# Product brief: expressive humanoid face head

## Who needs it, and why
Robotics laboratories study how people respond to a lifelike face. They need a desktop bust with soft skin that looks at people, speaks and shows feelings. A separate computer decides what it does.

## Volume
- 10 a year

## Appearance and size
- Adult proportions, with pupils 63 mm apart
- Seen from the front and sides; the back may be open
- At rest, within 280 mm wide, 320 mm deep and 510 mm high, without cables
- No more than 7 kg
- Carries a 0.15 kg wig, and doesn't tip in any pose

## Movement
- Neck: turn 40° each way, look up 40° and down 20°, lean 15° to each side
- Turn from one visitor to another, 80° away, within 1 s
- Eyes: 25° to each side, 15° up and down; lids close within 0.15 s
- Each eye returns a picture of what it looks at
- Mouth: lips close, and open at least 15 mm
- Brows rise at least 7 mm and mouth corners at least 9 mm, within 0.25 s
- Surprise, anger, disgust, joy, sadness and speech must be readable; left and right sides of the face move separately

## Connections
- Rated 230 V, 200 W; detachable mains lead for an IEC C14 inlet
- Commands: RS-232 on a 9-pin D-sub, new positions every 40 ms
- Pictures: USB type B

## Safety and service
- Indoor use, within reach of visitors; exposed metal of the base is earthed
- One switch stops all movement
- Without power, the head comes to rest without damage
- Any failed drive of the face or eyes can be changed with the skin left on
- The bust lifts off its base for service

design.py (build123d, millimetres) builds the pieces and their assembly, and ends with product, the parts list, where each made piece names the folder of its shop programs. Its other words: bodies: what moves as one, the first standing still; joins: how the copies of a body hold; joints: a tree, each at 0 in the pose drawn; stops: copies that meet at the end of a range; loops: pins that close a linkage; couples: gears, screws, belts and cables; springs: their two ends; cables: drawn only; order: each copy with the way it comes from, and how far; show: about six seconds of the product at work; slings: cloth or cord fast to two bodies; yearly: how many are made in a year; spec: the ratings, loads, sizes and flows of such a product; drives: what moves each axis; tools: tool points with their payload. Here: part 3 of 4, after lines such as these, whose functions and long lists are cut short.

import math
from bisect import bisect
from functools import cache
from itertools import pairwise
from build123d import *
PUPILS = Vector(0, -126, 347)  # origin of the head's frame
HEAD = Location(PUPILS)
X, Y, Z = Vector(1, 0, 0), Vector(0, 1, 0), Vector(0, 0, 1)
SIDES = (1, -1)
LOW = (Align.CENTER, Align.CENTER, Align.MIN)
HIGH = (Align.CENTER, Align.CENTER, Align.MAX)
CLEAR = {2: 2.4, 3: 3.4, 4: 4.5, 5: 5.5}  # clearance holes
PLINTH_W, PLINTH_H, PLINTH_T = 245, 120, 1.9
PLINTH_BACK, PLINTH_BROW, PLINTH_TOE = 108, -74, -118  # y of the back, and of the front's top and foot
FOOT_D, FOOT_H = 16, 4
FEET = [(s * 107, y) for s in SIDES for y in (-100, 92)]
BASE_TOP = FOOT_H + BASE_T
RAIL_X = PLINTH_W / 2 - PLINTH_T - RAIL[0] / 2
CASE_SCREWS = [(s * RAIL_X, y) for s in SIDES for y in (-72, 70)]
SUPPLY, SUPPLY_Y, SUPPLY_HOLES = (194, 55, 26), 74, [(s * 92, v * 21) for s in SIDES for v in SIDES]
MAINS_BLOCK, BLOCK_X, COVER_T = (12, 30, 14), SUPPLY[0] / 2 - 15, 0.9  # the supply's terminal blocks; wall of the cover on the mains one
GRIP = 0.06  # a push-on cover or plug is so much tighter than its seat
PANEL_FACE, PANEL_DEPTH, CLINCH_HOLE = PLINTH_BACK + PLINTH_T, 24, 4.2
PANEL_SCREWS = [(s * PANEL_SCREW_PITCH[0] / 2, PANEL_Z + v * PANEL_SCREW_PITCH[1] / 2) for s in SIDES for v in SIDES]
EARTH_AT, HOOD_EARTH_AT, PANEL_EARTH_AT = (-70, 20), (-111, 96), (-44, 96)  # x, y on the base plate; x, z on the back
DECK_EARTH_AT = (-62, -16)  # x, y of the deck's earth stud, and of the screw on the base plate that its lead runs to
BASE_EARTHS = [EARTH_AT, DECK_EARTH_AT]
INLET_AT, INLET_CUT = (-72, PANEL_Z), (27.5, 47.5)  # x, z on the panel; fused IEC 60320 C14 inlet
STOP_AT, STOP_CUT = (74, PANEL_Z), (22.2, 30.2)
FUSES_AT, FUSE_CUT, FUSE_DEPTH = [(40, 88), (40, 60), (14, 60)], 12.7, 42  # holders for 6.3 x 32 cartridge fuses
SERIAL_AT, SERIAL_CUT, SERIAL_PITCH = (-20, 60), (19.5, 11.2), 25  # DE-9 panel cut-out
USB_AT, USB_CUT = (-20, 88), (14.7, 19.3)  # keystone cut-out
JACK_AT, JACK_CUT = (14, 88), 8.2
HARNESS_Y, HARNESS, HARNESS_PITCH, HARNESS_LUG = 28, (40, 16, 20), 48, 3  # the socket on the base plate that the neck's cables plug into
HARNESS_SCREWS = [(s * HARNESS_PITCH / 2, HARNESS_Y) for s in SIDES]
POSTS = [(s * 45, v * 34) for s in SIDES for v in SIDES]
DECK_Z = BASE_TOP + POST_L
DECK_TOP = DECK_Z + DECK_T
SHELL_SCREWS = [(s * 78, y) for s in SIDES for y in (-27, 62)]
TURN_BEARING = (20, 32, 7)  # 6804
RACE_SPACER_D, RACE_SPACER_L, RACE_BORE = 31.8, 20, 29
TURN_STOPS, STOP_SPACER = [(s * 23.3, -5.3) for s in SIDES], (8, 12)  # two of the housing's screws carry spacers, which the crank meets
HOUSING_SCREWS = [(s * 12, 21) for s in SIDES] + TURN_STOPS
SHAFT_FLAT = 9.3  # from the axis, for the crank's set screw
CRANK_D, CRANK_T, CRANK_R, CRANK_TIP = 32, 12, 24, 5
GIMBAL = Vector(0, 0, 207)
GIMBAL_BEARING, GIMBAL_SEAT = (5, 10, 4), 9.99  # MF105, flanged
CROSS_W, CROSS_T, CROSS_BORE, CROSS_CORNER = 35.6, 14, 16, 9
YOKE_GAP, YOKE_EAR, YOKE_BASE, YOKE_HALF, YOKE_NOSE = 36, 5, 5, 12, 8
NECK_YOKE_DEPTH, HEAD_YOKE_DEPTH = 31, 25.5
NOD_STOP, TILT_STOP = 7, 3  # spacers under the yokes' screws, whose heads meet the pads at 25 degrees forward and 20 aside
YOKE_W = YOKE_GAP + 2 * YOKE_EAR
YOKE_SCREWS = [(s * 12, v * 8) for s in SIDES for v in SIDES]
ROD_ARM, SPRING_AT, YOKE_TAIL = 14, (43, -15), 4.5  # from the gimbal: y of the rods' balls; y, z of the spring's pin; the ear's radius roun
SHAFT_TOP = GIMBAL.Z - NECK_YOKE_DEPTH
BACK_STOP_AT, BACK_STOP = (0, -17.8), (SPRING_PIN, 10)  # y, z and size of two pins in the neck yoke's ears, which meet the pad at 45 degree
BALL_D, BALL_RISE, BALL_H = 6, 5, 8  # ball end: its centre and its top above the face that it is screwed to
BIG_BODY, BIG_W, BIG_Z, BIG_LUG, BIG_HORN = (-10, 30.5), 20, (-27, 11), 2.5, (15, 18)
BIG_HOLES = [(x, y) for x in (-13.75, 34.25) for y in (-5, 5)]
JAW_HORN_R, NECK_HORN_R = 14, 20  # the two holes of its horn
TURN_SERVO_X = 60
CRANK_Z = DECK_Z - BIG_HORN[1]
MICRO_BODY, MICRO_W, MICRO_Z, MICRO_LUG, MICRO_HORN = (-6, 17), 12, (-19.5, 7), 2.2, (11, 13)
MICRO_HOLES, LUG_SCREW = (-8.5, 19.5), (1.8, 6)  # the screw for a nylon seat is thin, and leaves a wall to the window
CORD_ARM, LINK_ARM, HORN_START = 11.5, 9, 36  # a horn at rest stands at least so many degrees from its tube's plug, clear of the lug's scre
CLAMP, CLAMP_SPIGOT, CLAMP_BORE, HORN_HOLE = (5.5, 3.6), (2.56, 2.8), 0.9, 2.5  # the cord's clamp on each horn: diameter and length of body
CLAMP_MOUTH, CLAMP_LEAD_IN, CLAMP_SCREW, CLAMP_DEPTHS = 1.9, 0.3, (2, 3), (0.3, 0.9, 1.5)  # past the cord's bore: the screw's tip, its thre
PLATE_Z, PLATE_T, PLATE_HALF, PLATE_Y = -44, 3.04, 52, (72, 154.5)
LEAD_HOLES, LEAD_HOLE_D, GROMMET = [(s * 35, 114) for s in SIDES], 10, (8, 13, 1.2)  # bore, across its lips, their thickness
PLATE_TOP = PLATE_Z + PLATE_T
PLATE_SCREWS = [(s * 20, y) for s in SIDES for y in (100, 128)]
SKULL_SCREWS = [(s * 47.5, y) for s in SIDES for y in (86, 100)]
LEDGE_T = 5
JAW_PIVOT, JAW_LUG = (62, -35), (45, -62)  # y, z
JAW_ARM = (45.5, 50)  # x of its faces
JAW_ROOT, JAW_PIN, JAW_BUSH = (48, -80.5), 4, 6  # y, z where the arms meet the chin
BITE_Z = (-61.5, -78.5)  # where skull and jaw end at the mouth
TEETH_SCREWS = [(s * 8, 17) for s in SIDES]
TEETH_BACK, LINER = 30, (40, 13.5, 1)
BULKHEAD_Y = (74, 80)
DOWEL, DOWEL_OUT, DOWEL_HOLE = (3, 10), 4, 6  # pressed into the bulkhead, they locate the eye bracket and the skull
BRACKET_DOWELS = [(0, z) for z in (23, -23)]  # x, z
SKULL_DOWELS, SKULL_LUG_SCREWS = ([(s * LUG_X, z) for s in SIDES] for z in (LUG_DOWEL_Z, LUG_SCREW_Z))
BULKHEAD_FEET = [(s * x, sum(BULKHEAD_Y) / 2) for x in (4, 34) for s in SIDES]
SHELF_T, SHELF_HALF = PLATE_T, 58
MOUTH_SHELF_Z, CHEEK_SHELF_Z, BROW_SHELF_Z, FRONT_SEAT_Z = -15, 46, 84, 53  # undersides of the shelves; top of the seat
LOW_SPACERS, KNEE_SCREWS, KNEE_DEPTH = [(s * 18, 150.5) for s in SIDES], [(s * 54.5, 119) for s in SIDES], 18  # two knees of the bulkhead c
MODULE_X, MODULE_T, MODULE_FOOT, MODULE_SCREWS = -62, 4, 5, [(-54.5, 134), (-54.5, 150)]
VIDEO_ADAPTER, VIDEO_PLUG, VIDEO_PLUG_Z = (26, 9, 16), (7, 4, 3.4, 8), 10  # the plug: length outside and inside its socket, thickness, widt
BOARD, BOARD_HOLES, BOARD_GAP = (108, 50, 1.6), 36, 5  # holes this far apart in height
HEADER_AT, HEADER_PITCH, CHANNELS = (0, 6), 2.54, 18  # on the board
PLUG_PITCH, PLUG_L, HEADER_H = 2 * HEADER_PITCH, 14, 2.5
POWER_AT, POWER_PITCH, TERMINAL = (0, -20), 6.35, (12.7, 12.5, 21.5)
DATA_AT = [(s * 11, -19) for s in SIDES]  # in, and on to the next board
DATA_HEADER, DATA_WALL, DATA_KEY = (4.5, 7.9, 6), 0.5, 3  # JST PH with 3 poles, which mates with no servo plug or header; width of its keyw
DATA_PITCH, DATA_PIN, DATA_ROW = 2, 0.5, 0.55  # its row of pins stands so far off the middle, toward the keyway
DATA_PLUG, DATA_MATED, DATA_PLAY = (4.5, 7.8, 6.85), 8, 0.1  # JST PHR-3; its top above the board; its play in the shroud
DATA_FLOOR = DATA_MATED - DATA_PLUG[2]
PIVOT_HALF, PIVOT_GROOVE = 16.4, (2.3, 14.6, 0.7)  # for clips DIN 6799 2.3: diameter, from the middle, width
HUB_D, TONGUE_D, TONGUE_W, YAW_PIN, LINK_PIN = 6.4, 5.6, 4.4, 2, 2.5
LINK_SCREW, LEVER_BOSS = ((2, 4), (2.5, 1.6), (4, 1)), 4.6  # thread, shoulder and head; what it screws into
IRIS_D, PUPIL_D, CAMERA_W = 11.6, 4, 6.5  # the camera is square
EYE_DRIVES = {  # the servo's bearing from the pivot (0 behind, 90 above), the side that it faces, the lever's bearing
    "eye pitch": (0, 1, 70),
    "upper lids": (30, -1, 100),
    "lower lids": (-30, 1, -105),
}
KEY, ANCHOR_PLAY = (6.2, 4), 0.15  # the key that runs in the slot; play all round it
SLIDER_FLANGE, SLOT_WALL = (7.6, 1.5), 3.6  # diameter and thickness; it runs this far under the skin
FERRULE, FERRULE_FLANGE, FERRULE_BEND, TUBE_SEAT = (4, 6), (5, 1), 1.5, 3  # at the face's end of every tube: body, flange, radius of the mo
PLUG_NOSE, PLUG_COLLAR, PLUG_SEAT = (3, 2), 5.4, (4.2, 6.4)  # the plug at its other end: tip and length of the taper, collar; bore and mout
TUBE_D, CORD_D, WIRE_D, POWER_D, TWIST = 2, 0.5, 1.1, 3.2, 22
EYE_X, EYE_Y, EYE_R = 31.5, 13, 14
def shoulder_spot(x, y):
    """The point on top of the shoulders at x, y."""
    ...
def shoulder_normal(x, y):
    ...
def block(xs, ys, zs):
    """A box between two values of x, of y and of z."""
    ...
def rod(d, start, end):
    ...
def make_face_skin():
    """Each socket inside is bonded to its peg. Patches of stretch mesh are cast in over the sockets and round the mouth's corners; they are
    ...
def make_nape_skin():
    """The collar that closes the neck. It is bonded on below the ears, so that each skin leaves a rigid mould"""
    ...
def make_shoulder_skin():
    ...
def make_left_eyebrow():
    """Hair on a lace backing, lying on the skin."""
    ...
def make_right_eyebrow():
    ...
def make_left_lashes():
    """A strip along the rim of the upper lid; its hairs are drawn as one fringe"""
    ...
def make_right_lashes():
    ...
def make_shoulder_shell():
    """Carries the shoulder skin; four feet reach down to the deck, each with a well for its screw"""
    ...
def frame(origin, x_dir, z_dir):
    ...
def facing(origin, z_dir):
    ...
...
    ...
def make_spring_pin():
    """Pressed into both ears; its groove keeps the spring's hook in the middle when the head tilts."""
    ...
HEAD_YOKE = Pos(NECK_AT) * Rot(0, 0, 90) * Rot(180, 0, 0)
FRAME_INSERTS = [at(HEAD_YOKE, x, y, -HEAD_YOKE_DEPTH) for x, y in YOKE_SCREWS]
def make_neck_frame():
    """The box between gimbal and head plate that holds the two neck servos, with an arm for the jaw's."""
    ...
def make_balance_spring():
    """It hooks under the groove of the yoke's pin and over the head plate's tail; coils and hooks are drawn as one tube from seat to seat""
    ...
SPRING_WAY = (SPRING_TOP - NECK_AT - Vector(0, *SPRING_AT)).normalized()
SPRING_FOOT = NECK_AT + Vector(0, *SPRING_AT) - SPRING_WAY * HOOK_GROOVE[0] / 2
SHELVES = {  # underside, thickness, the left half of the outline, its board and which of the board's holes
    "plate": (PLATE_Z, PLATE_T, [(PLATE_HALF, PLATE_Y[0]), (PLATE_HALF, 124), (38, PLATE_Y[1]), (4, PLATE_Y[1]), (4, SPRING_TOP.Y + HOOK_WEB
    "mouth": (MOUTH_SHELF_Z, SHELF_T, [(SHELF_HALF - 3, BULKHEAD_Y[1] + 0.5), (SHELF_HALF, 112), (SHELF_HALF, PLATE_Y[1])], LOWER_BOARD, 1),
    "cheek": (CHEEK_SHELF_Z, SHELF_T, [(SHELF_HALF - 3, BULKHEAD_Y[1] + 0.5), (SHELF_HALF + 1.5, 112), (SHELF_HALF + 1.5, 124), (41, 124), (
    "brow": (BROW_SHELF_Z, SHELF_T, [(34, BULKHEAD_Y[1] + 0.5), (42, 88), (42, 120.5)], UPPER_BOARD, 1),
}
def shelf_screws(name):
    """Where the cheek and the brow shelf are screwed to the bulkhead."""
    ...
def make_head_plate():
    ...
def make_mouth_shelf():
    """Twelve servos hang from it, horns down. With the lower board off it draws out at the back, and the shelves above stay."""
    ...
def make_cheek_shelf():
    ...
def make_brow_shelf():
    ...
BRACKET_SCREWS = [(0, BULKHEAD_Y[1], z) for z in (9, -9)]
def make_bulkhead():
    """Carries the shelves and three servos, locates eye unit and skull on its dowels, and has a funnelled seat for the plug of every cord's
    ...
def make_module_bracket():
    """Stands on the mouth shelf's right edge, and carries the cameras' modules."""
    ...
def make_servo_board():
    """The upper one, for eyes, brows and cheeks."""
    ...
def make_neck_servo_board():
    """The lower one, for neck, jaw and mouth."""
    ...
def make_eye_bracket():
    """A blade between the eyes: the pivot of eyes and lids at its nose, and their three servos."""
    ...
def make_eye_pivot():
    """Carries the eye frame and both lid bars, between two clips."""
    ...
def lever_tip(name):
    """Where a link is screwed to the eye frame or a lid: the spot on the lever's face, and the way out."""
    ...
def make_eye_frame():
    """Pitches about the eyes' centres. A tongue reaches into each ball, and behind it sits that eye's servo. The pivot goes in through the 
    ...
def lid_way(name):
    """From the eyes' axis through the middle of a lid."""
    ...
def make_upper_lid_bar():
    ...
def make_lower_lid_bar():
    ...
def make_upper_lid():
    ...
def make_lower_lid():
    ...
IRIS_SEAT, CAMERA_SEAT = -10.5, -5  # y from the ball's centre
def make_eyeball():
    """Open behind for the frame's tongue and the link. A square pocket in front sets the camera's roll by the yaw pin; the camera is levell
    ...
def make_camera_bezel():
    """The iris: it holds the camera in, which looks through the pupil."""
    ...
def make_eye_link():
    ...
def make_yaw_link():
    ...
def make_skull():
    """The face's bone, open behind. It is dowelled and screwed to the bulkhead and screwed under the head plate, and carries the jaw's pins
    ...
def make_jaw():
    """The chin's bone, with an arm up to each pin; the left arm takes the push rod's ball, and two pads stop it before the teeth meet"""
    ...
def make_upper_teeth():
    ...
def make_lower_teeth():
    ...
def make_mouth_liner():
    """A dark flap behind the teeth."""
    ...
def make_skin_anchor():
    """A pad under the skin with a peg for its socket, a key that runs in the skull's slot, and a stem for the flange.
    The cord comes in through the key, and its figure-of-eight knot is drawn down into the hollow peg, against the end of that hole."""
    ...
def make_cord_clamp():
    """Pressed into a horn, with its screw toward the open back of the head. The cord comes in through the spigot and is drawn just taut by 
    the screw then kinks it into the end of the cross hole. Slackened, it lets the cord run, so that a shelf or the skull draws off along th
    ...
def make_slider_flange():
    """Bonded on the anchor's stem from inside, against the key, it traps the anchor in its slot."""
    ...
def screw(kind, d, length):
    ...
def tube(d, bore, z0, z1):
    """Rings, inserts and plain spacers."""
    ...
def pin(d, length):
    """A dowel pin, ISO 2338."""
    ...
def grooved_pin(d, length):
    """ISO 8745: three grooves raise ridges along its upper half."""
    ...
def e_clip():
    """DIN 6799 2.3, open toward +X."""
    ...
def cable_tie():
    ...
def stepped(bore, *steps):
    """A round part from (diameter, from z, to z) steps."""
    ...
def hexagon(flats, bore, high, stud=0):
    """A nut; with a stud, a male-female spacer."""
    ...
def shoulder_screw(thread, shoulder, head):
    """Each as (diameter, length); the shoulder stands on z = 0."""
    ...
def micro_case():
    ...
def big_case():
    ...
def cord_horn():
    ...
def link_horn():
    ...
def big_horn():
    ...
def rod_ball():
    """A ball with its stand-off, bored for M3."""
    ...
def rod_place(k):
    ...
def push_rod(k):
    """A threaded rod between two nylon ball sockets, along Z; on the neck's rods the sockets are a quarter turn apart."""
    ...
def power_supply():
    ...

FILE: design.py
def shroud(inside, wall, holes):
    """A cap that grips a block of terminals standing on z = 0; holes are its wires' ways."""
    with BuildPart() as cap:
        Box(inside[0] + 2 * wall, inside[1] + 2 * wall, inside[2] + wall, align=LOW)
        Box(inside[0] - GRIP, inside[1] - GRIP, inside[2], align=LOW, mode=Mode.SUBTRACT)
        add(holes, mode=Mode.SUBTRACT)
    return cap.part


def harness_socket():
    """A keyed shell between two lugs; its wires leave at the back."""
    width, depth, high = HARNESS
    with BuildPart() as socket:
        Box(width, depth, high, align=LOW)
        with BuildSketch():
            SlotCenterToCenter(HARNESS_PITCH, 8)
            with GridLocations(HARNESS_PITCH, 1, 2, 1):
                Circle(CLEAR[3] / 2, mode=Mode.SUBTRACT)
        extrude(amount=HARNESS_LUG)
        with BuildSketch(Plane.XY.offset(high)):
            Trapezoid(width - 4, depth - 4, 80)
        extrude(amount=-8, mode=Mode.SUBTRACT)
    return socket.part


def harness_plug():
    width, depth, high = HARNESS
    with BuildPart() as plug:
        Box(width, depth, high, align=LOW)
        chamfer(plug.edges().group_by(Axis.Z)[-1], 2)
        with BuildSketch():
            Trapezoid(width - 4 + GRIP, depth - 4 + GRIP, 80)
        extrude(amount=-8)
    return plug.part


def usb_socket():
    """Type B, in a keystone body."""
    body = snap_in(USB_CUT, PANEL_DEPTH, 0)
    with BuildPart() as socket:
        add(body)
        add(block((-4.2, 4.2), (-3.9, 3.9), (-7, 2)), mode=Mode.SUBTRACT)
        add(block((-2.8, 2.8), (-1.6, 1.6), (-7, 1)))
    return socket.part


@cache
def snap_in(cut, depth, proud):
    """A rocker switch, an inlet or a socket: a bezel on z = 0, the body below, and barbs behind the panel."""
    with BuildPart() as unit:
        Box(cut[0] + 3, cut[1] + 3, 2, align=LOW)
        Box(cut[0] - 0.2, cut[1] - 0.2, depth, align=HIGH)
        with Locations((0, 0, -PLINTH_T - 0.05)):
            Box(cut[0] / 2, cut[1] + 0.8, 1.5, align=HIGH)
        if proud:
            with Locations((0, cut[1] / 2 - 11, 2)):
                Box(cut[0] - 8, 14, proud, align=LOW)
        if cut[1] > 40:
            with Locations((0, -11, 2)):
                Box(24, 16, 17, align=HIGH, mode=Mode.SUBTRACT)
            with Locations((0, -9, -15), (7, -13, -15), (-7, -13, -15)):
                Box(2, 4, 14, align=LOW)
    return unit.part


def serial_socket():
    with BuildPart() as socket:
        Box(30.8, 12.5, 1, align=LOW)
        Box(SERIAL_CUT[0] - 0.4, SERIAL_CUT[1] - 0.4, 9, align=HIGH)
        with BuildSketch(Plane.XY.offset(1)) as shell:
            Trapezoid(17, 8, 80)
            fillet(shell.vertices(), 2)
        extrude(amount=6)
        with GridLocations(SERIAL_PITCH, 1, 2, 1):
            Hole(1.6)
    return socket.part


def plug_spot(channel):
    """On the board."""
    return HEADER_AT[0] + (channel - (CHANNELS - 1) / 2) * PLUG_PITCH, HEADER_AT[1]


@cache
def pin_header(rows):
    """Rows of three pins at 2.54; beside each stands a post that a reversed plug's key meets."""
    with BuildPart() as header:
        Box(rows * PLUG_PITCH, 3 * HEADER_PITCH, HEADER_H, align=LOW)
        with GridLocations(PLUG_PITCH, HEADER_PITCH, rows, 3):
            Box(0.64, 0.64, HEADER_H + 6, align=LOW)
        with Locations((-2, -3.2)), GridLocations(PLUG_PITCH, 1, rows, 1):
            Box(1, 1, HEADER_H + 7, align=LOW)
    return header.part


@cache
def data_header():
    """Three pins in a shroud, with a keyway in one wall."""
    width, length, high = DATA_HEADER
    with BuildPart() as header:
        Box(width, length, high, align=LOW)
        with Locations((0, 0, DATA_FLOOR)):
            Box(width - 2 * DATA_WALL, length - 2 * DATA_WALL, high, align=LOW, mode=Mode.SUBTRACT)
            Box(width / 2, DATA_KEY, high, align=(Align.MIN, Align.CENTER, Align.MIN), mode=Mode.SUBTRACT)
        with Locations((DATA_ROW, 0)), GridLocations(1, DATA_PITCH, 1, 3):
            Box(DATA_PIN, DATA_PIN, high - 1, align=LOW)
    return header.part


@cache
def data_plug():
    """Its nose stands on the header's floor, with a rib in the keyway; its collar stays outside, for the fingers."""
    width, length, high = DATA_PLUG
    with BuildPart() as plug:
        Box(*(side - 2 * DATA_WALL - DATA_PLAY for side in DATA_HEADER[:2]), high, align=LOW)
        Box(width / 2, DATA_KEY - DATA_PLAY, high, align=(Align.MIN, Align.CENTER, Align.MIN))
        with Locations((0, 0, high)):
            Box(width, length, DATA_MATED - DATA_HEADER[2], align=HIGH)
        with Locations((DATA_ROW, 0)), GridLocations(1, DATA_PITCH, 1, 3):
            Box(DATA_PIN - GRIP, DATA_PIN - GRIP, DATA_HEADER[2] - DATA_FLOOR, align=LOW, mode=Mode.SUBTRACT)
    return plug.part


@cache
def screw_terminal():
    """Two poles for stranded wire to 4 mm2, which enters from -Y."""
    width, depth, high = TERMINAL
    with BuildPart() as terminal:
        Box(width, depth, high, align=LOW)
        with GridLocations(POWER_PITCH, 1, 2, 1):
            with Locations((0, -depth / 2, high / 3)):
                Box(4, depth, 4.5, mode=Mode.SUBTRACT)
            with Locations((0, 0, high)):
                Hole(1.8, 2)
    return terminal.part


def power_jack():
    body = stepped(0, (10, 0, 2), (8, -8, 0), (6.5, -13, -8))
    with BuildPart() as jack:
        add(body)
        add(rod(5.5, (0, 0, 2), (0, 0, -9)), mode=Mode.SUBTRACT)
    return jack.part


@cache
def ferrule():
    """Crimped on a tube's end on the bench, then glued into skull or jaw. Its polished trumpet mouth lies at z = 0."""
    (d, length), (rim, thick), bore = FERRULE, FERRULE_FLANGE, FERRULE[0] / 2 - FERRULE_BEND
    with BuildPart() as piece:
        with BuildSketch(Plane.XZ):
            with BuildLine():
                end, seat = -length - thick, TUBE_SEAT - length - thick
                Polyline((d / 2, 0), (d / 2, -length), (rim / 2, -length), (rim / 2, end), (TUBE_D / 2, end), (TUBE_D / 2, seat), (bore, seat), (bore, -FERRULE_BEND))
                RadiusArc((bore, -FERRULE_BEND), (d / 2, 0), FERRULE_BEND)
            make_face()
        revolve(axis=Axis.Z)
    return piece.part


@cache
def tube_plug():
    """The ferrule on a tube's other end. It is not glued: the taut cord leads its nose into the bulkhead's funnel, and the pull of the cord keeps its collar seated."""
    r, end, bore, (nose, taper) = FERRULE[0] / 2, -FERRULE[1] - FERRULE_FLANGE[1], FERRULE[0] / 2 - FERRULE_BEND, PLUG_NOSE
    cone = lambda d: (d / 2, (PLUG_SEAT[1] - d) / 2 - FERRULE[1])
    with BuildPart() as piece:
        with BuildSketch(Plane.XZ):
            with BuildLine():
                Polyline((nose / 2, 0), (r, -taper), cone(2 * r), cone(PLUG_COLLAR), (PLUG_COLLAR / 2, end), (TUBE_D / 2, end), (TUBE_D / 2, end + TUBE_SEAT), (bore, end + TUBE_SEAT), (bore, bore - nose / 2))
                RadiusArc((bore, bore - nose / 2), (nose / 2, 0), nose / 2 - bore)
            make_face()
        revolve(axis=Axis.Z)
    return piece.part


@cache
def grommet():
    bore, lips, thick = GROMMET
    return stepped(bore, (lips, -thick, 0), (LEAD_HOLE_D, 0, PLATE_T), (lips, PLATE_T, PLATE_T + thick))


@cache
def ring_terminal():
    with BuildPart() as tag:
        Cylinder(4.5, 0.8, align=LOW)
        add(block((-2.5, 2.5), (0, 8), (0, 0.8)))
        add(block((-2.5, 2.5), (8, 14), (0, 3)))
        Hole(2.15)
    return tag.part


@cache
def lead_plug():
    with BuildPart() as plug:
        Box(2.6, 7.8, PLUG_L, align=LOW)
        with Locations((1.3, 3.3, 0)):  # key
            Box(1.4, 1, PLUG_L, align=LOW)
        with GridLocations(1, HEADER_PITCH, 1, 3):
            Box(0.62, 0.62, 7, align=LOW, mode=Mode.SUBTRACT)
    return plug.part


@cache
def module(length, width, high):
    with BuildPart() as unit:
        Box(length, width, high, align=LOW)
        fillet(unit.edges().filter_by(Axis.Z), 1.5)
    return unit.part


def video_plug(less=0):
    """Along X, with the socket's face at x = 0; a rib on its nose keys it."""
    outside, inside, thick, wide = VIDEO_PLUG
    with BuildPart() as plug:
        Box(outside, thick, wide, align=(Align.MAX, Align.CENTER, Align.CENTER))
        Box(inside, thick - 1 - less, wide - 1 - less, align=(Align.MIN, Align.CENTER, Align.CENTER))
        Box(inside, thick / 2, 1, align=(Align.MIN, Align.MIN, Align.CENTER))
    return plug.part


def video_adapter():
    body, socket = module(*VIDEO_ADAPTER), video_plug(less=GRIP).moved(VIDEO_SOCKET)
    with BuildPart() as adapter:
        add(body)
        add(socket, mode=Mode.SUBTRACT)
    return adapter.part


def eye_camera():
    """A square sensor block, and its lens along Z."""
    with BuildPart() as camera:
        Box(CAMERA_W, CAMERA_W, CAMERA_SEAT - IRIS_SEAT, align=LOW)
        Cylinder(PUPIL_D / 2, EYE_R + CAMERA_SEAT - 0.3, align=LOW)
    return camera.part


@cache
def set_screw(d, length, key):
    with BuildPart() as piece:
        Cylinder(d / 2, length, align=HIGH)
        chamfer(piece.edges().group_by(Axis.Z)[0], d * 0.175)
        with BuildSketch():
            RegularPolygon(key / 2, 6, major_radius=False)
        extrude(amount=-length / 3, mode=Mode.SUBTRACT)
    return piece.part


# ---------------------------------------------------------------- Assembly
ON_METAL = [p for p in POINTS if p.shelf != "front"]
ON_NYLON = on_shelf("front") + LINKED
by_x = lambda servos: sorted(servos, key=lambda s: -s.origin.X)
CHANNEL_LIST = [by_x(on_shelf("cheek") + on_shelf("brow") + ON_NYLON), [NECK_SERVOS[0], TURN, *by_x(on_shelf("mouth")), JAW, NECK_SERVOS[1]]]
PLUGS = {s.name: board * Pos(*plug_spot(k + (CHANNELS - len(row)) // 2), BOARD[2] + HEADER_H) for board, row in zip(BOARDS, CHANNEL_LIST) for k, s in enumerate(row)}
DATA_HEADERS = [board * Pos(*spot, BOARD[2]) for board in BOARDS for spot in DATA_AT]
DATA_SEATS = (1, 3, 4)  # the upper board's second header is spare
DATA_PLUGS = [DATA_HEADERS[k - 1] * Pos(0, 0, DATA_FLOOR) for k in DATA_SEATS]
TERMINALS = [board * Pos(*POWER_AT, BOARD[2]) for board in BOARDS]
back_panel = lambda spot, out=0: frame((spot[0], PANEL_FACE + out, spot[1]), -X, Y)
hood_inside = lambda spot: frame((spot[0], PLINTH_BACK - PLINTH_T, spot[1]), -X, -Y)
EARTH_SEATS = [hood_inside(HOOD_EARTH_AT), Pos(0, PLINTH_T, 0) * hood_inside(PANEL_EARTH_AT), frame((*DECK_EARTH_AT, DECK_Z), X, -Z)]
MAINS_POLES, MAINS_ENTRY_Z, BOOT_Z, BOOT_T = (-9, 0, 9), 7, (6, 32), 1.2  # on the supply's block; the inlet's boot, behind the panel's face
fuse_holder = lambda: stepped(0, (15, 0, 4), (11, 4, 9), (12.5, -12, 0), (10, -FUSE_DEPTH, -12))
NECK_YOKE_SEATS = [Pos(x, y, SHAFT_TOP + YOKE_BASE) for x, y in YOKE_SCREWS]
HEAD_YOKE_SEATS = [HEAD_YOKE * Pos(x, y, YOKE_BASE - HEAD_YOKE_DEPTH) for x, y in YOKE_SCREWS]
under = lambda x, y, z: facing((x, y, z), -Z)
NOD_SEATS = [facing(GIMBAL + X * s * CROSS_W / 2, X * s) for s in SIDES]
TILT_SEATS = [facing(GIMBAL + Y * s * CROSS_W / 2, Y * s) for s in SIDES]
GIMBAL_SEATS = NOD_SEATS + TILT_SEATS
EAR_FACE = (YOKE_W - CROSS_W) / 2  # from the cross
RACE_SPLIT = 7  # the gimbal bearings' rings meet here
TURN_RACES = (DECK_TOP, DECK_TOP + TURN_BEARING[2] + RACE_SPACER_L)
SHELF_SCREWS = [(x, y, SHELVES[name][0] + SHELF_T) for name in ("cheek", "brow") for x, y in shelf_screws(name)]
LOW_SPACER_L = MOUTH_SHELF_Z - PLATE_TOP
UPPER_TEETH, LOWER_TEETH = frame((0, 0, BITE_Z[0]), -X, -Z), Pos(0, 0, BITE_Z[1])
VIDEO_AT, ADAPTER_AT, SOCKET_AT = (frame((MODULE_X, y, z), Y, -X) for y, z in ((166, 14), (169, 37), (180, -6)))
VIDEO_SOCKET = Pos(-VIDEO_ADAPTER[0] / 2, 0, VIDEO_PLUG_Z)
lid_places = lambda name: [frame(EYE_AXIS, X * s, lid_way(name)) * frame(EYE_AXIS, X, lid_way(name)).inverse() for s in SIDES]
CONNECTOR_SPOT = (18, 194)  # x, y on the back of the shoulders
CONNECTOR_AT = frame(shoulder_spot(*CONNECTOR_SPOT), Y.cross(shoulder_normal(*CONNECTOR_SPOT)), shoulder_normal(*CONNECTOR_SPOT))

if __name__ == "__main__":
    assembly = Compound(children=[
        Pos(0, 0, FOOT_H) * make_base_plate(),  # Base plate-1
        *[Pos(x, y, FOOT_H) * turned([(0, 0), (FOOT_D / 2, 0), (FOOT_D * 0.42, -FOOT_H), (0, -FOOT_H)]) for x, y in FEET],  # Foot
        Pos(0, 0, 0) * make_plinth_hood(),  # Plinth hood-1
        *[frame((x, 0, 0), Y, X) * make_plinth_side() for x in (PLINTH_W / 2 - PLINTH_T, -PLINTH_W / 2)],  # Plinth side
        *[Pos(s * RAIL_X, 0, BASE_TOP) * make_plinth_rail() for s in SIDES],  # Plinth rail
        *[under(x, y, FOOT_H) * screw("ISO7380", 4, 8) for x, y in CASE_SCREWS],  # Case screw
        Pos(0, SUPPLY_Y, BASE_TOP) * power_supply(),  # Power supply-1
        *[Pos(x, SUPPLY_Y + y, BASE_TOP + 2) * screw("ISO7045", 3, 5) for x, y in SUPPLY_HOLES],  # Supply screw
        *[Pos(x, y, BASE_TOP) * ring_terminal() for x, y in BASE_EARTHS],  # Earth tag
        *[Pos(x, y, BASE_TOP + 0.8) * tube(8, 4.3, 0, 0.5) for x, y in BASE_EARTHS],  # Toothed washer
        *[Pos(x, y, BASE_TOP + 1.3) * screw("ISO7380", 4, 6) for x, y in BASE_EARTHS],  # Earth screw
        Pos(-BLOCK_X, SUPPLY_Y, BASE_TOP + 2) * shroud(MAINS_BLOCK, COVER_T, [rod(3, (0, y, MAINS_ENTRY_Z), (-10, y, MAINS_ENTRY_Z)) for y in MAINS_POLES]),  # Terminal cover-1
        Pos(0, HARNESS_Y, BASE_TOP) * harness_socket(),  # Harness socket-1
        *[Pos(x, y, BASE_TOP + HARNESS_LUG) * screw("ISO7045", 3, 6) for x, y in HARNESS_SCREWS],  # Harness screw
        Pos(0, HARNESS_Y, BASE_TOP + HARNESS[2]) * harness_plug(),  # Harness plug-1
        frame((0, PANEL_FACE, 0), X, -Y) * make_back_panel(),  # Back panel-1
        *[hood_inside(spot) * stepped(3, (6.3, 0, 1.5), (CLINCH_HOLE, -0.9, 0)) for spot in PANEL_SCREWS],  # Clinch nut
        *[back_panel(spot) * screw("ISO7380", 3, 8) for spot in PANEL_SCREWS],  # Panel screw
        *[seat * under(0, 0, -PLINTH_T) * screw("ISO7380", 4, 8) for seat in EARTH_SEATS[:2]],  # Earth stud
        Pos(*DECK_EARTH_AT, DECK_TOP) * screw("ISO7380", 4, 10),  # Deck earth stud-1
        *[seat * tube(8, 4.3, 0, 0.5) for seat in EARTH_SEATS],  # Toothed washer
        *[seat * Pos(0, 0, 0.5) * ring_terminal() for seat in EARTH_SEATS],  # Earth tag
        *[seat * Pos(0, 0, 1.3) * hexagon(7, 4, 3.2) for seat in EARTH_SEATS],  # Earth nut
        back_panel(INLET_AT) * snap_in(INLET_CUT, PANEL_DEPTH, 3),  # Mains inlet-1
        frame((INLET_AT[0], PANEL_FACE - BOOT_Z[0], INLET_AT[1]), X, -Y) * shroud((INLET_CUT[0] - 0.2, INLET_CUT[1] - 0.2, BOOT_Z[1] - BOOT_Z[0]), BOOT_T, [rod(9, (0, 0, 0), (0, 0, 40))]),  # Inlet boot-1
        back_panel(USB_AT) * usb_socket(),  # Video socket-1
        back_panel(STOP_AT) * snap_in(STOP_CUT, PANEL_DEPTH, 5),  # Stop switch-1
        *[back_panel(spot) * fuse_holder() for spot in FUSES_AT[:2]],  # Fuse holder
        back_panel(FUSES_AT[2]) * fuse_holder(),  # Logic fuse holder-1
        *[back_panel(spot, -PLINTH_T - 3) * hexagon(15, 12.5, 3) for spot in FUSES_AT],  # Fuse holder nut
        back_panel(JACK_AT) * power_jack(),  # Camera power jack-1
        back_panel(JACK_AT) * stepped(0, (5.5, -7, 2), (9, 2, 12)),  # Camera power plug-1
        back_panel(JACK_AT, -PLINTH_T - 4) * hexagon(13, 8, 4),  # Jack nut-1
        back_panel(SERIAL_AT) * serial_socket(),  # Serial socket-1
        *[back_panel(SERIAL_AT, 1) * Pos(s * SERIAL_PITCH / 2, 0, 0) * Rot(0, 0, 90) * hexagon(5, 3, 5, 6) for s in SIDES],  # Screwlock
        *[back_panel(SERIAL_AT, -PLINTH_T - 2.4) * Pos(s * SERIAL_PITCH / 2, 0, 0) * Rot(0, 0, 90) * hexagon(5.5, 3, 2.4) for s in SIDES],  # Screwlock nut
        *[Pos(x, y, BASE_TOP) * make_post() for x, y in POSTS],  # Post
        *[under(x, y, FOOT_H) * screw("ISO7380", 5, 12) for x, y in POSTS],  # Post screw
        *[Pos(x, y, DECK_TOP) * screw("ISO7380", 5, 12) for x, y in POSTS],  # Post screw
        Pos(0, 0, DECK_Z) * make_deck(),  # Deck-1
        HEAD * make_shoulder_shell(),  # Shoulder shell-1
        *[Pos(x, y, DECK_TOP + LEDGE_T) * screw("ISO4762", 3, 8) for x, y in SHELL_SCREWS],  # Shell screw
        HEAD * make_shoulder_skin(),  # Shoulder skin-1
        HEAD * CONNECTOR_AT * module(26, 14, 7),  # Shoulder connector-1
        Pos(0, 0, DECK_TOP) * make_bearing_housing(),  # Bearing housing-1
        *[under(x, y, DECK_Z) * screw("ISO4762", 4, 8) for x, y in HOUSING_SCREWS[:2]],  # Housing screw
        *[under(x, y, DECK_Z) * tube(STOP_SPACER[0], 4.2, 0, STOP_SPACER[1]) for x, y in TURN_STOPS],  # Turn stop
        *[under(x, y, DECK_Z - STOP_SPACER[1]) * screw("ISO4762", 4, 20) for x, y in TURN_STOPS],  # Turn stop screw
        *[Pos(0, 0, z) * tube(TURN_BEARING[1], 24.2, 0, TURN_BEARING[2]) for z in TURN_RACES],  # Turn bearing outer
        *[Pos(0, 0, z) * tube(23.8, TURN_BEARING[0], 0, TURN_BEARING[2]) for z in TURN_RACES],  # Turn bearing inner
        Pos(0, 0, DECK_TOP + TURN_BEARING[2]) * make_race_spacer(),  # Race spacer-1
        Pos(0, 0, CRANK_Z) * make_neck_shaft(),  # Neck shaft-1
        Pos(0, 0, CRANK_Z) * make_turn_crank(),  # Turn crank-1
        facing((0, SHAFT_FLAT + 6, CRANK_Z + CRANK_T / 2), Y) * set_screw(4, 6, 2),  # Set screw-1
        Pos(GIMBAL) * make_neck_yoke(),  # Neck yoke-1
        *[seat * screw("ISO4762", 3, 10) for seat in NECK_YOKE_SEATS[::2]],  # Yoke screw
        *[seat * tube(6, 3.2, 0, NOD_STOP) for seat in NECK_YOKE_SEATS[1::2]],  # Nod stop
        *[seat * Pos(0, 0, NOD_STOP) * screw("ISO4762", 3, 20) for seat in NECK_YOKE_SEATS[1::2]],  # Nod stop screw
        *[HEAD * seat * tube(6, 3.2, 0, TILT_STOP) for seat in HEAD_YOKE_SEATS],  # Tilt stop
        *[HEAD * seat * Pos(0, 0, TILT_STOP) * screw("ISO4762", 3, 12) for seat in HEAD_YOKE_SEATS],  # Tilt stop screw
        *[facing(GIMBAL + Vector(s * YOKE_W / 2, *BACK_STOP_AT), -X * s) * pin(*BACK_STOP) for s in SIDES],  # Back stop pin
        facing(GIMBAL + Vector(0, *SPRING_AT), X) * make_spring_pin(),  # Spring pin-1
        HEAD * facing(SPRING_FOOT, SPRING_WAY) * make_balance_spring(),  # Balance spring-1
        Pos(GIMBAL) * make_gimbal_cross(),  # Gimbal cross-1
        *[frame(GIMBAL + Z * s * CROSS_T / 2, X, Z * s) * make_stop_pad() for s in SIDES],  # Stop pad
        Pos(GIMBAL) * stepped(CROSS_BORE - 1.6, (CROSS_BORE + 0.8, -CROSS_T / 2 - 1, -CROSS_T / 2), (CROSS_BORE - 0.04, -CROSS_T / 2, CROSS_T / 2), (CROSS_BORE + 3, CROSS_T / 2, CROSS_T / 2 + 1)),  # Cable bush-1
        *[seat * Pos(0, 0, EAR_FACE) * stepped(RACE_SPLIT + 0.2, (GIMBAL_BEARING[1], -3.2, 0), (11.6, 0, 0.8)) for seat in GIMBAL_SEATS],  # Gimbal bearing outer
        *[seat * Pos(0, 0, EAR_FACE) * tube(RACE_SPLIT, GIMBAL_BEARING[0], -3.2, 0.8) for seat in GIMBAL_SEATS],  # Gimbal bearing inner
        *[seat * shoulder_screw((4, 6), (GIMBAL_BEARING[0], EAR_FACE + 0.8), (6.8, 3)) for seat in GIMBAL_SEATS],  # Gimbal pin
        HEAD * HEAD_YOKE * make_head_yoke(),  # Head yoke-1
        HEAD * make_neck_frame(),  # Neck frame-1
        HEAD * cable_tie(),  # Cable tie-1
        *[HEAD * under(*spot) * tube(4, 3, -5, 0) for spot in FRAME_INSERTS],  # Small insert
        HEAD * PUSH_RODS[3][1] * tube(4, 3, -4, 0),  # Jaw insert-1
        *[HEAD * Pos(x, y, PLATE_Z) * tube(5, 4, -5, 0) for x, y in PLATE_SCREWS],  # Large insert
        *[HEAD * s.case * big_case() for s in BIG_SERVOS[:3]],  # Neck servo
        *[HEAD * s.horn * big_horn() for s in BIG_SERVOS[:3]],  # Neck horn
        HEAD * JAW.case * big_case(),  # Jaw servo-1
        HEAD * JAW.horn * big_horn(),  # Jaw horn-1
        *[HEAD * TURN.case * Pos(x, y, BIG_LUG) * screw("ISO7045", 3, 6) for x, y in BIG_HOLES],  # Turn servo screw
        *[HEAD * s.case * Pos(x, y, BIG_LUG) * screw("TAPPING", 2.9, 9.5) for s in BIG_SERVOS[1:] for x, y in BIG_HOLES],  # Frame servo screw
        HEAD * rod_place(0) * push_rod(0),  # Turn rod-1
        *[HEAD * rod_place(k) * push_rod(1) for k in (1, 2)],  # Neck rod
        HEAD * rod_place(3) * push_rod(3),  # Jaw rod-1
        *[HEAD * seat * rod_ball() for seat in PUSH_RODS[0]],  # Turn rod ball
        *[HEAD * seat * rod_ball() for seat in PUSH_RODS[1] + PUSH_RODS[2]],  # Neck rod ball
        *[HEAD * seat * rod_ball() for seat in PUSH_RODS[3]],  # Jaw rod ball
        *[HEAD * seat * Pos(0, 0, BALL_H) * screw("ISO7380", 3, 12) for seats in PUSH_RODS for seat in seats],  # Ball screw
        HEAD * make_head_plate(),  # Head plate-1
        *[HEAD * Pos(x, y, PLATE_Z) * grommet() for x, y in LEAD_HOLES],  # Grommet
        *[HEAD * Pos(x, y, PLATE_TOP) * screw("ISO7380", 4, 8) for x, y in PLATE_SCREWS],  # Plate screw
        HEAD * make_bulkhead(),  # Bulkhead-1
        *[HEAD * under(x, y, PLATE_Z) * screw("TAPPING", 2.9, 9.5) for x, y in BULKHEAD_FEET],  # Bulkhead screw
        *[HEAD * facing((x, BULKHEAD_Y[0] - DOWEL_OUT, z), Y) * pin(*DOWEL) for x, z in BRACKET_DOWELS + SKULL_DOWELS],  # Dowel
        *[HEAD * facing(p.guide, Y) * tube_plug() for p in POINTS],  # Tube plug
        HEAD * make_mouth_shelf(),  # Mouth shelf-1
        HEAD * make_cheek_shelf(),  # Cheek shelf-1
        HEAD * make_brow_shelf(),  # Brow shelf-1
        *[HEAD * Pos(spot) * screw("TAPPING", 2.9, 9.5) for spot in SHELF_SCREWS],  # Shelf screw
        *[HEAD * Pos(x, y, PLATE_TOP) * Rot(0, 0, 90) * hexagon(5.5, 3, LOW_SPACER_L, 4) for x, y in LOW_SPACERS],  # Low spacer
        *[HEAD * Pos(x, y, MOUTH_SHELF_Z + SHELF_T) * screw("ISO7045", 3, 8) for x, y in LOW_SPACERS],  # Spacer screw
        *[HEAD * s.case * micro_case() for s in PLAIN],  # Face servo
        *[HEAD * s.horn * cord_horn() for s in PLAIN],  # Face horn
        *[HEAD * s.case * micro_case() for s in STRONG],  # Smile servo
        *[HEAD * s.horn * cord_horn() for s in STRONG],  # Smile horn
        *[HEAD * s.case * micro_case() for s in LINKED],  # Eye servo
        *[HEAD * s.horn * link_horn() for s in LINKED],  # Eye horn
        *[HEAD * s.case * Pos(x, 0, MICRO_LUG) * screw("ISO7045", 2, 5) for s in ON_METAL for x in MICRO_HOLES],  # Servo screw
        *[HEAD * s.case * Pos(x, 0, MICRO_LUG) * screw("TAPPING", *LUG_SCREW) for s in ON_NYLON for x in MICRO_HOLES],  # Servo tapping screw
        HEAD * BOARDS[0] * make_servo_board(),  # Servo board-1
        HEAD * BOARDS[1] * make_neck_servo_board(),  # Neck servo board-1
        *[HEAD * board * Pos(*HEADER_AT, BOARD[2]) * pin_header(CHANNELS) for board in BOARDS],  # Servo header
        *[HEAD * place * data_header() for place in DATA_HEADERS],  # Data header
        *[HEAD * place * screw_terminal() for place in TERMINALS],  # Power terminal
        *[HEAD * place * lead_plug() for place in PLUGS.values()],  # Lead plug
        *[HEAD * place * data_plug() for place in DATA_PLUGS],  # Data plug
        *[HEAD * board * Pos(x, y, 0) * tube(6, 3.2, -BOARD_GAP, 0) for board in BOARDS for x, y in BOARD_SCREWS],  # Board spacer
        *[HEAD * board * Pos(x, y, BOARD[2]) * screw("ISO7045", 3, 10) for board in BOARDS for x, y in BOARD_SCREWS],  # Board screw
        HEAD * make_module_bracket(),  # Module bracket-1

        *[HEAD * Pos(x, y, MOUTH_SHELF_Z + SHELF_T + MODULE_FOOT) * screw("ISO7045", 3, 8) for x, y in MODULE_SCREWS],  # Module screw
        HEAD * VIDEO_AT * module(28, 26, 13),  # Video module-1
        HEAD * ADAPTER_AT * module(22, 14, 4),  # Camera regulator-1
        HEAD * SOCKET_AT * video_adapter(),  # Video adapter-1
        HEAD * SOCKET_AT * VIDEO_SOCKET * video_plug(),  # Video plug-1
        HEAD * make_eye_bracket(),  # Eye bracket-1
        *[HEAD * facing(spot, Y) * screw("TAPPING", 2.9, 13) for spot in BRACKET_SCREWS],  # Bracket screw
        HEAD * facing(EYE_AXIS, X) * make_eye_pivot(),  # Eye pivot-1
        *[HEAD * frame(EYE_AXIS + X * s * (PIVOT_GROOVE[1] + 0.05), Y, X * s) * e_clip() for s in SIDES],  # Pivot clip
        HEAD * make_eye_frame(),  # Eye frame-1
        HEAD * make_upper_lid_bar(),  # Upper lid bar-1
        HEAD * make_lower_lid_bar(),  # Lower lid bar-1
        *[HEAD * place * make_upper_lid() for place in lid_places("upper lids")],  # Upper lid
        *[HEAD * place * make_lower_lid() for place in lid_places("lower lids")],  # Lower lid
        *[HEAD * eye * make_eyeball() for eye in EYES],  # Eyeball
        *[HEAD * eye * make_camera_bezel() for eye in EYES],  # Camera bezel
        *[HEAD * eye * frame((0, CAMERA_SEAT, 0), X * s, -Y) * eye_camera() for s, eye in zip(SIDES, EYES)],  # Eye camera
        *[HEAD * eye * Pos(0, 0, -12) * pin(YAW_PIN, 24) for eye in EYES],  # Eye pin
        *[HEAD * eye * Pos(-LINK_ARM, 0, -9) * pin(LINK_PIN, 18) for eye in EYES],  # Link pin
        *[HEAD * place * make_eye_link() for place in LINKS[:3]],  # Eye link
        *[HEAD * place * make_yaw_link() for place in LINKS[3:]],  # Yaw link
        *[HEAD * s.horn * Pos(LINK_ARM, 0, LINK_FACE) * shoulder_screw(*LINK_SCREW) for s in LINKED],  # Link screw
        *[HEAD * facing(*lever_tip(name)) * shoulder_screw(*LINK_SCREW) for name in EYE_DRIVES],  # Link screw
        HEAD * make_skull(),  # Skull-1
        *[HEAD * under(x, y, PLATE_Z - LEDGE_T) * screw("ISO4762", 3, 8) for x, y in SKULL_SCREWS],  # Skull screw
        *[HEAD * facing((x, BULKHEAD_Y[1], z), Y) * screw("TAPPING", 2.9, 13) for x, z in SKULL_LUG_SCREWS],  # Lug screw
        HEAD * make_jaw(),  # Jaw-1
        *[HEAD * facing((s * JAW_ARM[1], *JAW_PIVOT), X * s) * stepped(JAW_PIN + 0.06, (JAW_BUSH, -4.2, 0), (9, 0, 0.8)) for s in SIDES],  # Jaw bush
        *[HEAD * facing((s * JAW_ARM[0], *JAW_PIVOT), X * s) * grooved_pin(JAW_PIN, 14) for s in SIDES],  # Jaw pin
        HEAD * UPPER_TEETH * make_upper_teeth(),  # Upper teeth-1
        HEAD * LOWER_TEETH * make_lower_teeth(),  # Lower teeth-1
        *[HEAD * place * Pos(x, y, 2) * screw("TAPPING", 2.2, 6.5) for place in (UPPER_TEETH, LOWER_TEETH) for x, y in TEETH_SCREWS],  # Teeth screw
        HEAD * frame((0, TEETH_BACK + 1, BITE_Z[0]), X, -Y) * make_mouth_liner(),  # Mouth liner-1
        *[HEAD * p.anchor * make_skin_anchor() for p in POINTS],  # Skin anchor
        *[HEAD * p.anchor * Pos(0, 0, -SLOT_WALL - ANCHOR_PLAY) * make_slider_flange() for p in POINTS],  # Slider flange
        *[HEAD * p.clamp * make_cord_clamp() for p in POINTS],  # Cord clamp
        *[HEAD * p.clamp_screw * set_screw(*CLAMP_SCREW, 0.9) for p in POINTS],  # Cord screw
        *[HEAD * p.eyelet * ferrule() for p in POINTS],  # Ferrule
        HEAD * make_face_skin(),  # Face skin-1
        HEAD * make_nape_skin(),  # Nape skin-1
        HEAD * make_left_eyebrow(),  # Left eyebrow-1
        HEAD * make_right_eyebrow(),  # Right eyebrow-1
        HEAD * make_left_lashes(),  # Left lashes-1
        HEAD * make_right_lashes(),  # Right lashes-1
    ])


# ---------------------------------------------------------------- The product
def named(piece, *numbers):
    return [f"{piece}-{n}" for n in numbers or (1,)]


def series(piece, last, first=1):
    return named(piece, *range(first, last + 1))


def world(point):
    """A point of the head's frame."""
    return Vector(point) + PUPILS


UNITS = {s.name: (f"{kind} servo-{k}", f"{kind} horn-{k}") for kind, servos in (("Face", PLAIN), ("Smile", STRONG), ("Eye", LINKED), ("Neck", BIG_SERVOS[:3]), ("Jaw", [JAW])) for k, s in enumerate(servos, 1)}
LUG_SCREWS = {s.name: series(kind, k * count, (k - 1) * count + 1) for kind, servos, count in (("Servo screw", ON_METAL, 2), ("Servo tapping screw", ON_NYLON, 2), ("Turn servo screw", [TURN], 4), ("Frame servo screw", BIG_SERVOS[1:], 4)) for k, s in enumerate(servos, 1)}
ANCHORS = {p.name: [f"Skin anchor-{k}", f"Slider flange-{k}"] for k, p in enumerate(POINTS, 1)}
CLAMPS = {p.name: [f"Cord clamp-{k}", f"Cord screw-{k}"] for k, p in enumerate(POINTS, 1)}
GUIDES, EYELETS = ({p.name: f"{piece}-{k}" for k, p in enumerate(POINTS, 1)} for piece in ("Tube plug", "Ferrule"))
BONES_OF = {"head": "Skull-1", "jaw": "Jaw-1"}
eyelets = lambda bone: [EYELETS[p.name] for p in POINTS if p.bone == bone]
RODS = [("Turn rod-1", *series("Turn rod ball", 2)), ("Neck rod-1", *series("Neck rod ball", 2)), ("Neck rod-2", *series("Neck rod ball", 4, 3)), ("Jaw rod-1", *series("Jaw rod ball", 2))]
ROD_MOVES = ["shaft", "shaft", "shaft", "jaw"]
LINK_COPIES = series("Eye link", 3) + series("Yaw link", 2)
LINK_MOVES = ["eye frame", "upper lids", "lower lids", "left eye", "right eye"]
carrier = lambda s: "plinth" if s is TURN else "eye frame" if s in YAW_SERVOS else "head"
PLUG_SEATS = [f"Servo header-{k}" for k, row in enumerate(CHANNEL_LIST, 1) for _ in row] + named("Data header", *DATA_SEATS)
BOARD_PLUGS = series("Lead plug", len(PLUGS)) + series("Data plug", len(DATA_PLUGS))
NECK_PLUGS = [f"Lead plug-{list(PLUGS).index(TURN.name) + 1}", "Data plug-2"]  # of the turn servo and the serial line, which come up the neck
ON_BOARD = {k: [f"Servo header-{k}", f"Power terminal-{k}", *series("Data header", 2 * k, 2 * k - 1)] for k in (1, 2)}
ALL_SERVOS = BIG_SERVOS + LINKED + POINTS
HAIR = [f"{side} {piece}-1" for piece in ("eyebrow", "lashes") for side in ("Left", "Right")]

STALL_AMPS = {"Neck": 3, "Jaw": 2, "Face": 0.6, "Smile": 1, "Eye": 0.5}
FEED_FUSE, CHANNEL_FUSES = 25, (1.1, 3)  # amperes: for each board; resettable, against a shorted lead, for each micro and each standard servo
CHANNEL_SHUNTS = (100, 20)  # milliohms, in the return of each micro and each standard servo
BOARD_COPIES = ["Servo board-1", "Neck servo board-1"]  # one layout; each is fitted with the fuses and shunts of its own servos

SKIN_TONE, LID_TONE = "#dca181", "#d2957a"
made = lambda name, material, finish, **more: {name: {"folder": name.lower().replace(" ", "_"), "material": material, "finish": finish, **more}}
tapped = lambda d, pitch, start, end, male=False: {"male": male, "d": d, "pitch": pitch, "from": start, "to": end}


def servo_pair(kind, label, grams, threads=None):
    """The standard servos have tapped aluminium horns, the micro servos nylon ones."""
    label = f"{label}, 5 V {STALL_AMPS[kind]} A"
    horn = {"finish": "aluminium", "material": BAR, "threads": threads} if threads else {"finish": "white plastic", "material": "PA6"}
    return {f"{kind} servo": {"bought": label, "finish": "black plastic", "material": "ABS", "grams": grams - 2}, f"{kind} horn": {"bought": label, "grams": 2, **horn}}


def rod_pair(kind, length, grams):
    label = f"ball link push rod M3, {length} between centres"
    return {f"{kind} rod": {"bought": label, "finish": "black plastic", "material": "PA6", "grams": grams}, f"{kind} rod ball": {"bought": label, "finish": "stainless steel", "material": "stainless steel 304", "grams": 0.7}}


BIG_HORN_THREADS = [tapped(3, 0.5, (x, 0, BIG_HORN[1]), (x, 0, BIG_HORN[0])) for x in (JAW_HORN_R, NECK_HORN_R)]
SHEET, BAR, NYLON = "aluminium 5052-H32", "aluminium 6061-T6", "PA12"
pieces = {
    **made("Base plate", "mild steel S235", "zinc steel"),
    **made("Plinth hood", SHEET, "satin aluminium"),
    **made("Plinth side", SHEET, "satin aluminium"),
    **made("Back panel", SHEET, "satin aluminium"),
    **made("Plinth rail", BAR, "aluminium"),
    **made("Post", BAR, "aluminium"),
    **made("Deck", SHEET, "black anodised aluminium"),
    **made("Bearing housing", BAR, "aluminium"),
    **made("Race spacer", BAR, "aluminium"),
    **made("Neck shaft", BAR, "aluminium"),
    **made("Turn crank", BAR, "aluminium"),
    **made("Neck yoke", BAR, "aluminium"),
    **made("Head yoke", BAR, "aluminium"),
    **made("Gimbal cross", BAR, "aluminium"),
    **made("Stop pad", "rubber", "black rubber"),
    **made("Spring pin", "stainless steel 303", "stainless steel"),
    **made("Balance spring", "spring steel", "steel"),
    **made("Head plate", SHEET, "aluminium"),
    **made("Mouth shelf", SHEET, "aluminium"),
    **made("Cheek shelf", SHEET, "aluminium"),
    **made("Brow shelf", SHEET, "aluminium"),
    **made("Eye pivot", "stainless steel 303", "stainless steel"),
    **made("Cord clamp", "brass C360", "brass", threads=[tapped(CLAMP_SCREW[0], 0.4, (CLAMP[0] / 2, 0, CLAMP[1] / 2), (-CLAMP_DEPTHS[1], 0, CLAMP[1] / 2))]),
    **made("Eye link", "stainless steel 304", "stainless steel"),
    **made("Yaw link", "stainless steel 304", "stainless steel"),
    **made("Servo board", "FR4", "#1c6b3c plastic"),
    **made("Neck servo board", "FR4", "#1c6b3c plastic"),
    **made("Shoulder shell", NYLON, "white plastic"),
    **made("Neck frame", NYLON, "dark grey plastic"),
    **made("Bulkhead", NYLON, "light grey plastic"),
    **made("Module bracket", NYLON, "black plastic"),
    **made("Eye bracket", NYLON, "dark grey plastic"),
    **made("Eye frame", NYLON, "dark grey plastic"),
    **made("Upper lid bar", NYLON, "dark grey plastic"),
    **made("Lower lid bar", NYLON, "dark grey plastic"),
    **made("Upper lid", NYLON, f"{LID_TONE} plastic"),
    **made("Lower lid", NYLON, f"{LID_TONE} plastic"),
    **made("Skull", NYLON, "#e6dfd0 plastic"),
    **made("Jaw", NYLON, "#e6dfd0 plastic"),
    **made("Skin anchor", NYLON, "white plastic"),
    **made("Slider flange", NYLON, "white plastic"),
    **made("Eyeball", "resin", "#eee8e0 plastic"),
    **made("Camera bezel", "resin", "#55584a plastic"),
    **made("Upper teeth", "resin", "#f2ecdc plastic"),
    **made("Lower teeth", "resin", "#f2ecdc plastic"),
    **made("Mouth liner", "rubber", "#3a1616 rubber"),
    # The skins are the maker's porous polyurethane rubber: it is poured with a soluble filler, which is washed out once it has set,
    # and then pulls with under 0.09 MPa at twice its length. It is weighed without its pores
    **made("Face skin", "rubber", f"{SKIN_TONE} rubber"),
    **made("Nape skin", "rubber", f"{SKIN_TONE} rubber"),
    **made("Shoulder skin", "rubber", f"{SKIN_TONE} rubber"),
    **{f"{side} eyebrow": {"bought": f"lace-backed hair eyebrow, {side.lower()}", "finish": "#5a4030 felt", "material": "felt", "grams": 0.2} for side in ("Left", "Right")},
    **{f"{side} lashes": {"bought": f"hair strip eyelashes, {side.lower()}", "finish": "#8a6446 felt", "material": "felt", "grams": 0.05} for side in ("Left", "Right")},
    **servo_pair("Neck", "standard servo 40x20x38, metal gears, ball-raced, 2.8 N m, 0.26 s/60 deg", 70, BIG_HORN_THREADS),
    **servo_pair("Jaw", "standard servo 40x20x38, metal gears, 1.3 N m, 0.2 s/60 deg", 60, BIG_HORN_THREADS),
    **servo_pair("Face", "micro servo 23x12x29, metal gears, 0.3 N m, 0.14 s/60 deg", 16),
    **servo_pair("Smile", "micro servo 23x12x29, coreless, metal gears, 0.5 N m, 0.14 s/60 deg", 20),
    **servo_pair("Eye", "micro servo 23x12x29, 0.2 N m, 0.11 s/60 deg", 14),
    **rod_pair("Turn", TURN_SERVO_X, 5),
    **rod_pair("Neck", round((ROD_ENDS[1][1] - ROD_ENDS[1][0]).length), 6),
    **rod_pair("Jaw", round((ROD_ENDS[3][1] - ROD_ENDS[3][0]).length), 3),
    "Turn bearing outer": {"bought": "BEARING 6804"},
    "Turn bearing inner": {"bought": "BEARING 6804"},
    "Gimbal bearing outer": {"bought": "flanged ball bearing MF105ZZ 5x10x4", "finish": "steel", "material": "bearing steel 100Cr6", "grams": 1},
    "Gimbal bearing inner": {"bought": "flanged ball bearing MF105ZZ 5x10x4", "finish": "steel", "material": "bearing steel 100Cr6", "grams": 0.5},
    "Gimbal pin": {"bought": "shoulder screw, shoulder 5x6, thread M4x6", "finish": "stainless steel", "material": "stainless steel 304", "grams": 2.3, "threads": [tapped(4, 0.7, (0, 0, 0), (0, 0, -6), True)]},
    "Link screw": {"bought": "shoulder screw for plastics, shoulder 2.5, thread-forming 2x4", "finish": "zinc steel", "material": "steel C45", "grams": 0.2, "threads": [tapped(2, -0.4, (0, 0, 0), (0, 0, -LINK_SCREW[0][1]), True)]},
    "Servo tapping screw": {"bought": "pan head screw for plastics, thread-forming 1.8x6", "finish": "zinc steel", "material": "steel C45", "grams": 0.2, "threads": [tapped(LUG_SCREW[0], -0.8, (0, 0, 0), (0, 0, -LUG_SCREW[1]), True)]},
    "Grommet": {"bought": "rubber grommet for a 10 hole in 3 sheet", "finish": "black rubber", "material": "rubber", "grams": 0.4},
    "Cable bush": {"bought": "nylon snap bush for a 16 hole, 14 long", "finish": "black plastic", "material": "PA6", "grams": 0.7},
    "Jaw bush": {"bought": "flanged plain bush 4x6x5", "finish": "bronze", "material": "sintered bronze", "grams": 0.8},
    "Low spacer": {"bought": f"hex spacer M3 male-female, {LOW_SPACER_L:.0f} long", "finish": "brass", "material": "brass C360", "grams": 5, "threads": [tapped(3, 0.5, (0, 0, 0), (0, 0, -4), True), tapped(3, 0.5, (0, 0, LOW_SPACER_L), (0, 0, LOW_SPACER_L - 10))]},
    "Ferrule": {"bought": "crimp-on Bowden ferrule 4x7 for a 2 tube, flanged, with a polished trumpet mouth", "finish": "stainless steel", "material": "stainless steel 304", "grams": 0.5},
    "Tube plug": {"bought": "crimp-on Bowden ferrule 4x7 for a 2 tube, with a tapered nose and a cone collar, polished mouth", "finish": "stainless steel", "material": "stainless steel 304", "grams": 0.5},
    "Board spacer": {"bought": "nylon spacer 6x3.2x5", "finish": "white plastic", "material": "PA6", "grams": 0.1},
    "Servo header": {"bought": "polarised pin header, 18 x 3 pins at 2.54, 3 A a pin", "finish": "black plastic", "material": "PBT-GF30 V0", "grams": 4},
    "Data header": {"bought": "shrouded keyed header JST B3B-PH-K, 3 pins at 2.0, 2 A", "finish": "black plastic", "material": "PA6 V0", "grams": 0.2},
    "Data plug": {"bought": "keyed crimp plug JST PHR-3, 3 pins at 2.0, 2 A", "finish": "black plastic", "material": "PA6 V0", "grams": 0.2},
    "Power terminal": {"bought": "board screw terminal, 2 poles at 6.35, 32 A, 4 mm2 stranded", "finish": "green plastic", "material": "PA6 V0", "grams": 6},
    "Camera power plug": {"bought": "barrel plug 5.5x2.1", "finish": "black plastic", "material": "PVC", "grams": 2},
    "Lead plug": {"bought": "keyed servo plug, 3 pins at 2.54, 3 A", "finish": "black plastic", "material": "PA6", "grams": 0.5},
    "Eye camera": {"bought": f"miniature camera module, {CAMERA_W} square, 3.3 V 0.1 A", "finish": "black plastic", "material": "ABS", "grams": 0.6},
    "Video module": {"bought": "two-channel USB video capture module, 5 V 0.3 A", "finish": "black plastic", "material": "ABS", "grams": 12},
    "Camera regulator": {"bought": "regulator module 5 V to 3.3 V 0.5 A", "finish": "#2f7d55 plastic", "material": "FR4", "grams": 2},
    "Video adapter": {"bought": "in-line USB adapter with a 5-pole socket at 1.25", "finish": "black plastic", "material": "PVC", "grams": 5},
    "Video plug": {"bought": "keyed crimp plug, 5 poles at 1.25, 8 x 3.4", "finish": "black plastic", "material": "PA6", "grams": 0.3},
    "Shoulder connector": {"bought": "two-pole in-line power connector, 2 A", "finish": "black plastic", "material": "PA6", "grams": 4},
    "Power supply": {"bought": "enclosed power supply 230 V to 5 V 40 A 200 W, 194x55x26, fanless, overload and heat cut-out", "finish": "aluminium", "material": SHEET, "grams": 470},
    "Terminal cover": {"bought": "push-on cover for the supply's mains block", "finish": "clear", "material": "PC V0", "grams": 2},
    "Mains inlet": {"bought": "snap-in IEC C14 inlet with switch and fuse, 230 V 3.15 A", "finish": "black plastic", "material": "PA6 V0", "grams": 35},
    "Inlet boot": {"bought": "insulating boot for a switched IEC inlet", "finish": "black plastic", "material": "PVC", "grams": 8},
    "Video socket": {"bought": "keystone USB socket, type B", "finish": "black plastic", "material": "ABS V0", "grams": 8},
    "Harness socket": {"bought": "keyed chassis socket, 4 contacts of 30 A and 8 for signals", "finish": "black plastic", "material": "PBT-GF30 V0", "grams": 25},
    "Harness plug": {"bought": "keyed cable plug with cord grip, 4 contacts of 30 A and 8 for signals", "finish": "grey plastic", "material": "PBT-GF30 V0", "grams": 30},
    "Stop switch": {"bought": "snap-in latching rocker switch, two poles, 12 V 30 A a pole", "finish": "red plastic", "material": "PA6 V0", "grams": 20},
    **{name: {"bought": f"panel fuse holder 30 A with {amps} A fuse, 6.3 x 32", "finish": "black plastic", "material": "bakelite", "grams": 9, "threads": [tapped(12.5, 1, (0, 0, 0), (0, 0, -12), True)]} for name, amps in (("Fuse holder", FEED_FUSE), ("Logic fuse holder", 1.6))},
    **{name: {"bought": f"brass spacer {size}", "finish": "brass", "material": "brass C360"} for name, size in (("Turn stop", "8x4.2x12"), ("Nod stop", f"6x3.2x{NOD_STOP}"), ("Tilt stop", f"6x3.2x{TILT_STOP}"))},
    "Screwlock": {"bought": "D-sub screwlock M3, hex 5 x 5, stud 6", "finish": "nickel", "material": "brass C360", "grams": 1, "threads": [tapped(3, 0.5, (0, 0, 0), (0, 0, -6), True), tapped(3, 0.5, (0, 0, 5), (0, 0, 1))]},
    "Jaw pin": {"bought": "grooved pin ISO 8745 4x14", "finish": "steel", "material": "free-cutting steel 11SMnPb30", "grams": 1.4},
    "Cable tie": {"bought": "cable tie 2.5 x 100", "finish": "black plastic", "material": "PA6", "grams": 0.3, "flexible": True},
    "Fuse holder nut": {"bought": "fuse holder nut M12.5x1", "finish": "black plastic", "material": "PA6", "grams": 0.5, "threads": [tapped(12.5, 1, (0, 0, 0), (0, 0, 3))]},
    "Serial socket": {"bought": "D-sub socket DE-9, RS-232", "finish": "steel", "material": "steel DC01", "grams": 7},
    "Toothed washer": {"bought": "toothed lock washer DIN 6798 A, M4", "finish": "zinc steel", "material": "spring steel", "grams": 0.2},
    "Earth tag": {"bought": "ring terminal M4", "finish": "tin", "material": "copper", "grams": 1},
    **{name: {"bought": size} for size, names in {
        "FOOT 16x4": ["Foot"],
        "JACK 5.5x2.1": ["Camera power jack"],
        "ISO4035 M8x1": ["Jack nut"],
        "ISO4026 M4x6": ["Set screw"],
        "INSERT M3x5": ["Small insert"],
        "INSERT M3x4": ["Jaw insert"],
        "INSERT M4x5": ["Large insert"],
        "CLINCH M3": ["Clinch nut"],
        "ISO7380 M3x8": ["Panel screw"],
        "DIN6799 2.3": ["Pivot clip"],
        "ISO4032 M4": ["Earth nut"],
        "ISO4032 M3": ["Screwlock nut"],
        "ISO2338 2x24": ["Eye pin"],
        "ISO2338 2.5x18": ["Link pin"],
        "ISO7380 M5x12": ["Post screw"],
        "ISO7380 M4x8": ["Case screw", "Plate screw", "Earth stud"],
        "ISO7380 M4x10": ["Deck earth stud"],
        "ISO7380 M4x6": ["Earth screw"],
        "ISO7380 M3x12": ["Ball screw"],
        "ISO4762 M4x8": ["Housing screw"],
        "ISO4762 M4x20": ["Turn stop screw"],
        "ISO4762 M3x20": ["Nod stop screw"],
        "ISO4762 M3x12": ["Tilt stop screw"],
        "ISO4762 M3x10": ["Yoke screw"],
        "ISO2338 5x10": ["Back stop pin"],
        "ISO4762 M3x8": ["Shell screw", "Skull screw"],
        "ISO7045 M3x10": ["Board screw"],
        "ISO7045 M3x8": ["Spacer screw", "Module screw"],
        "ISO7045 M3x6": ["Turn servo screw", "Harness screw"],
        "ISO7045 M3x5": ["Supply screw"],
        "ISO7045 M2x5": ["Servo screw"],
        "ISO2338 3x10": ["Dowel"],
        "TAPPING 2.9x13": ["Bracket screw", "Lug screw"],
        "TAPPING 2.9x9.5": ["Frame servo screw", "Bulkhead screw", "Shelf screw"],
        "TAPPING 2.2x6.5": ["Teeth screw"],
        "ISO4026 M2x3": ["Cord screw"],
    }.items() for name in names},
}
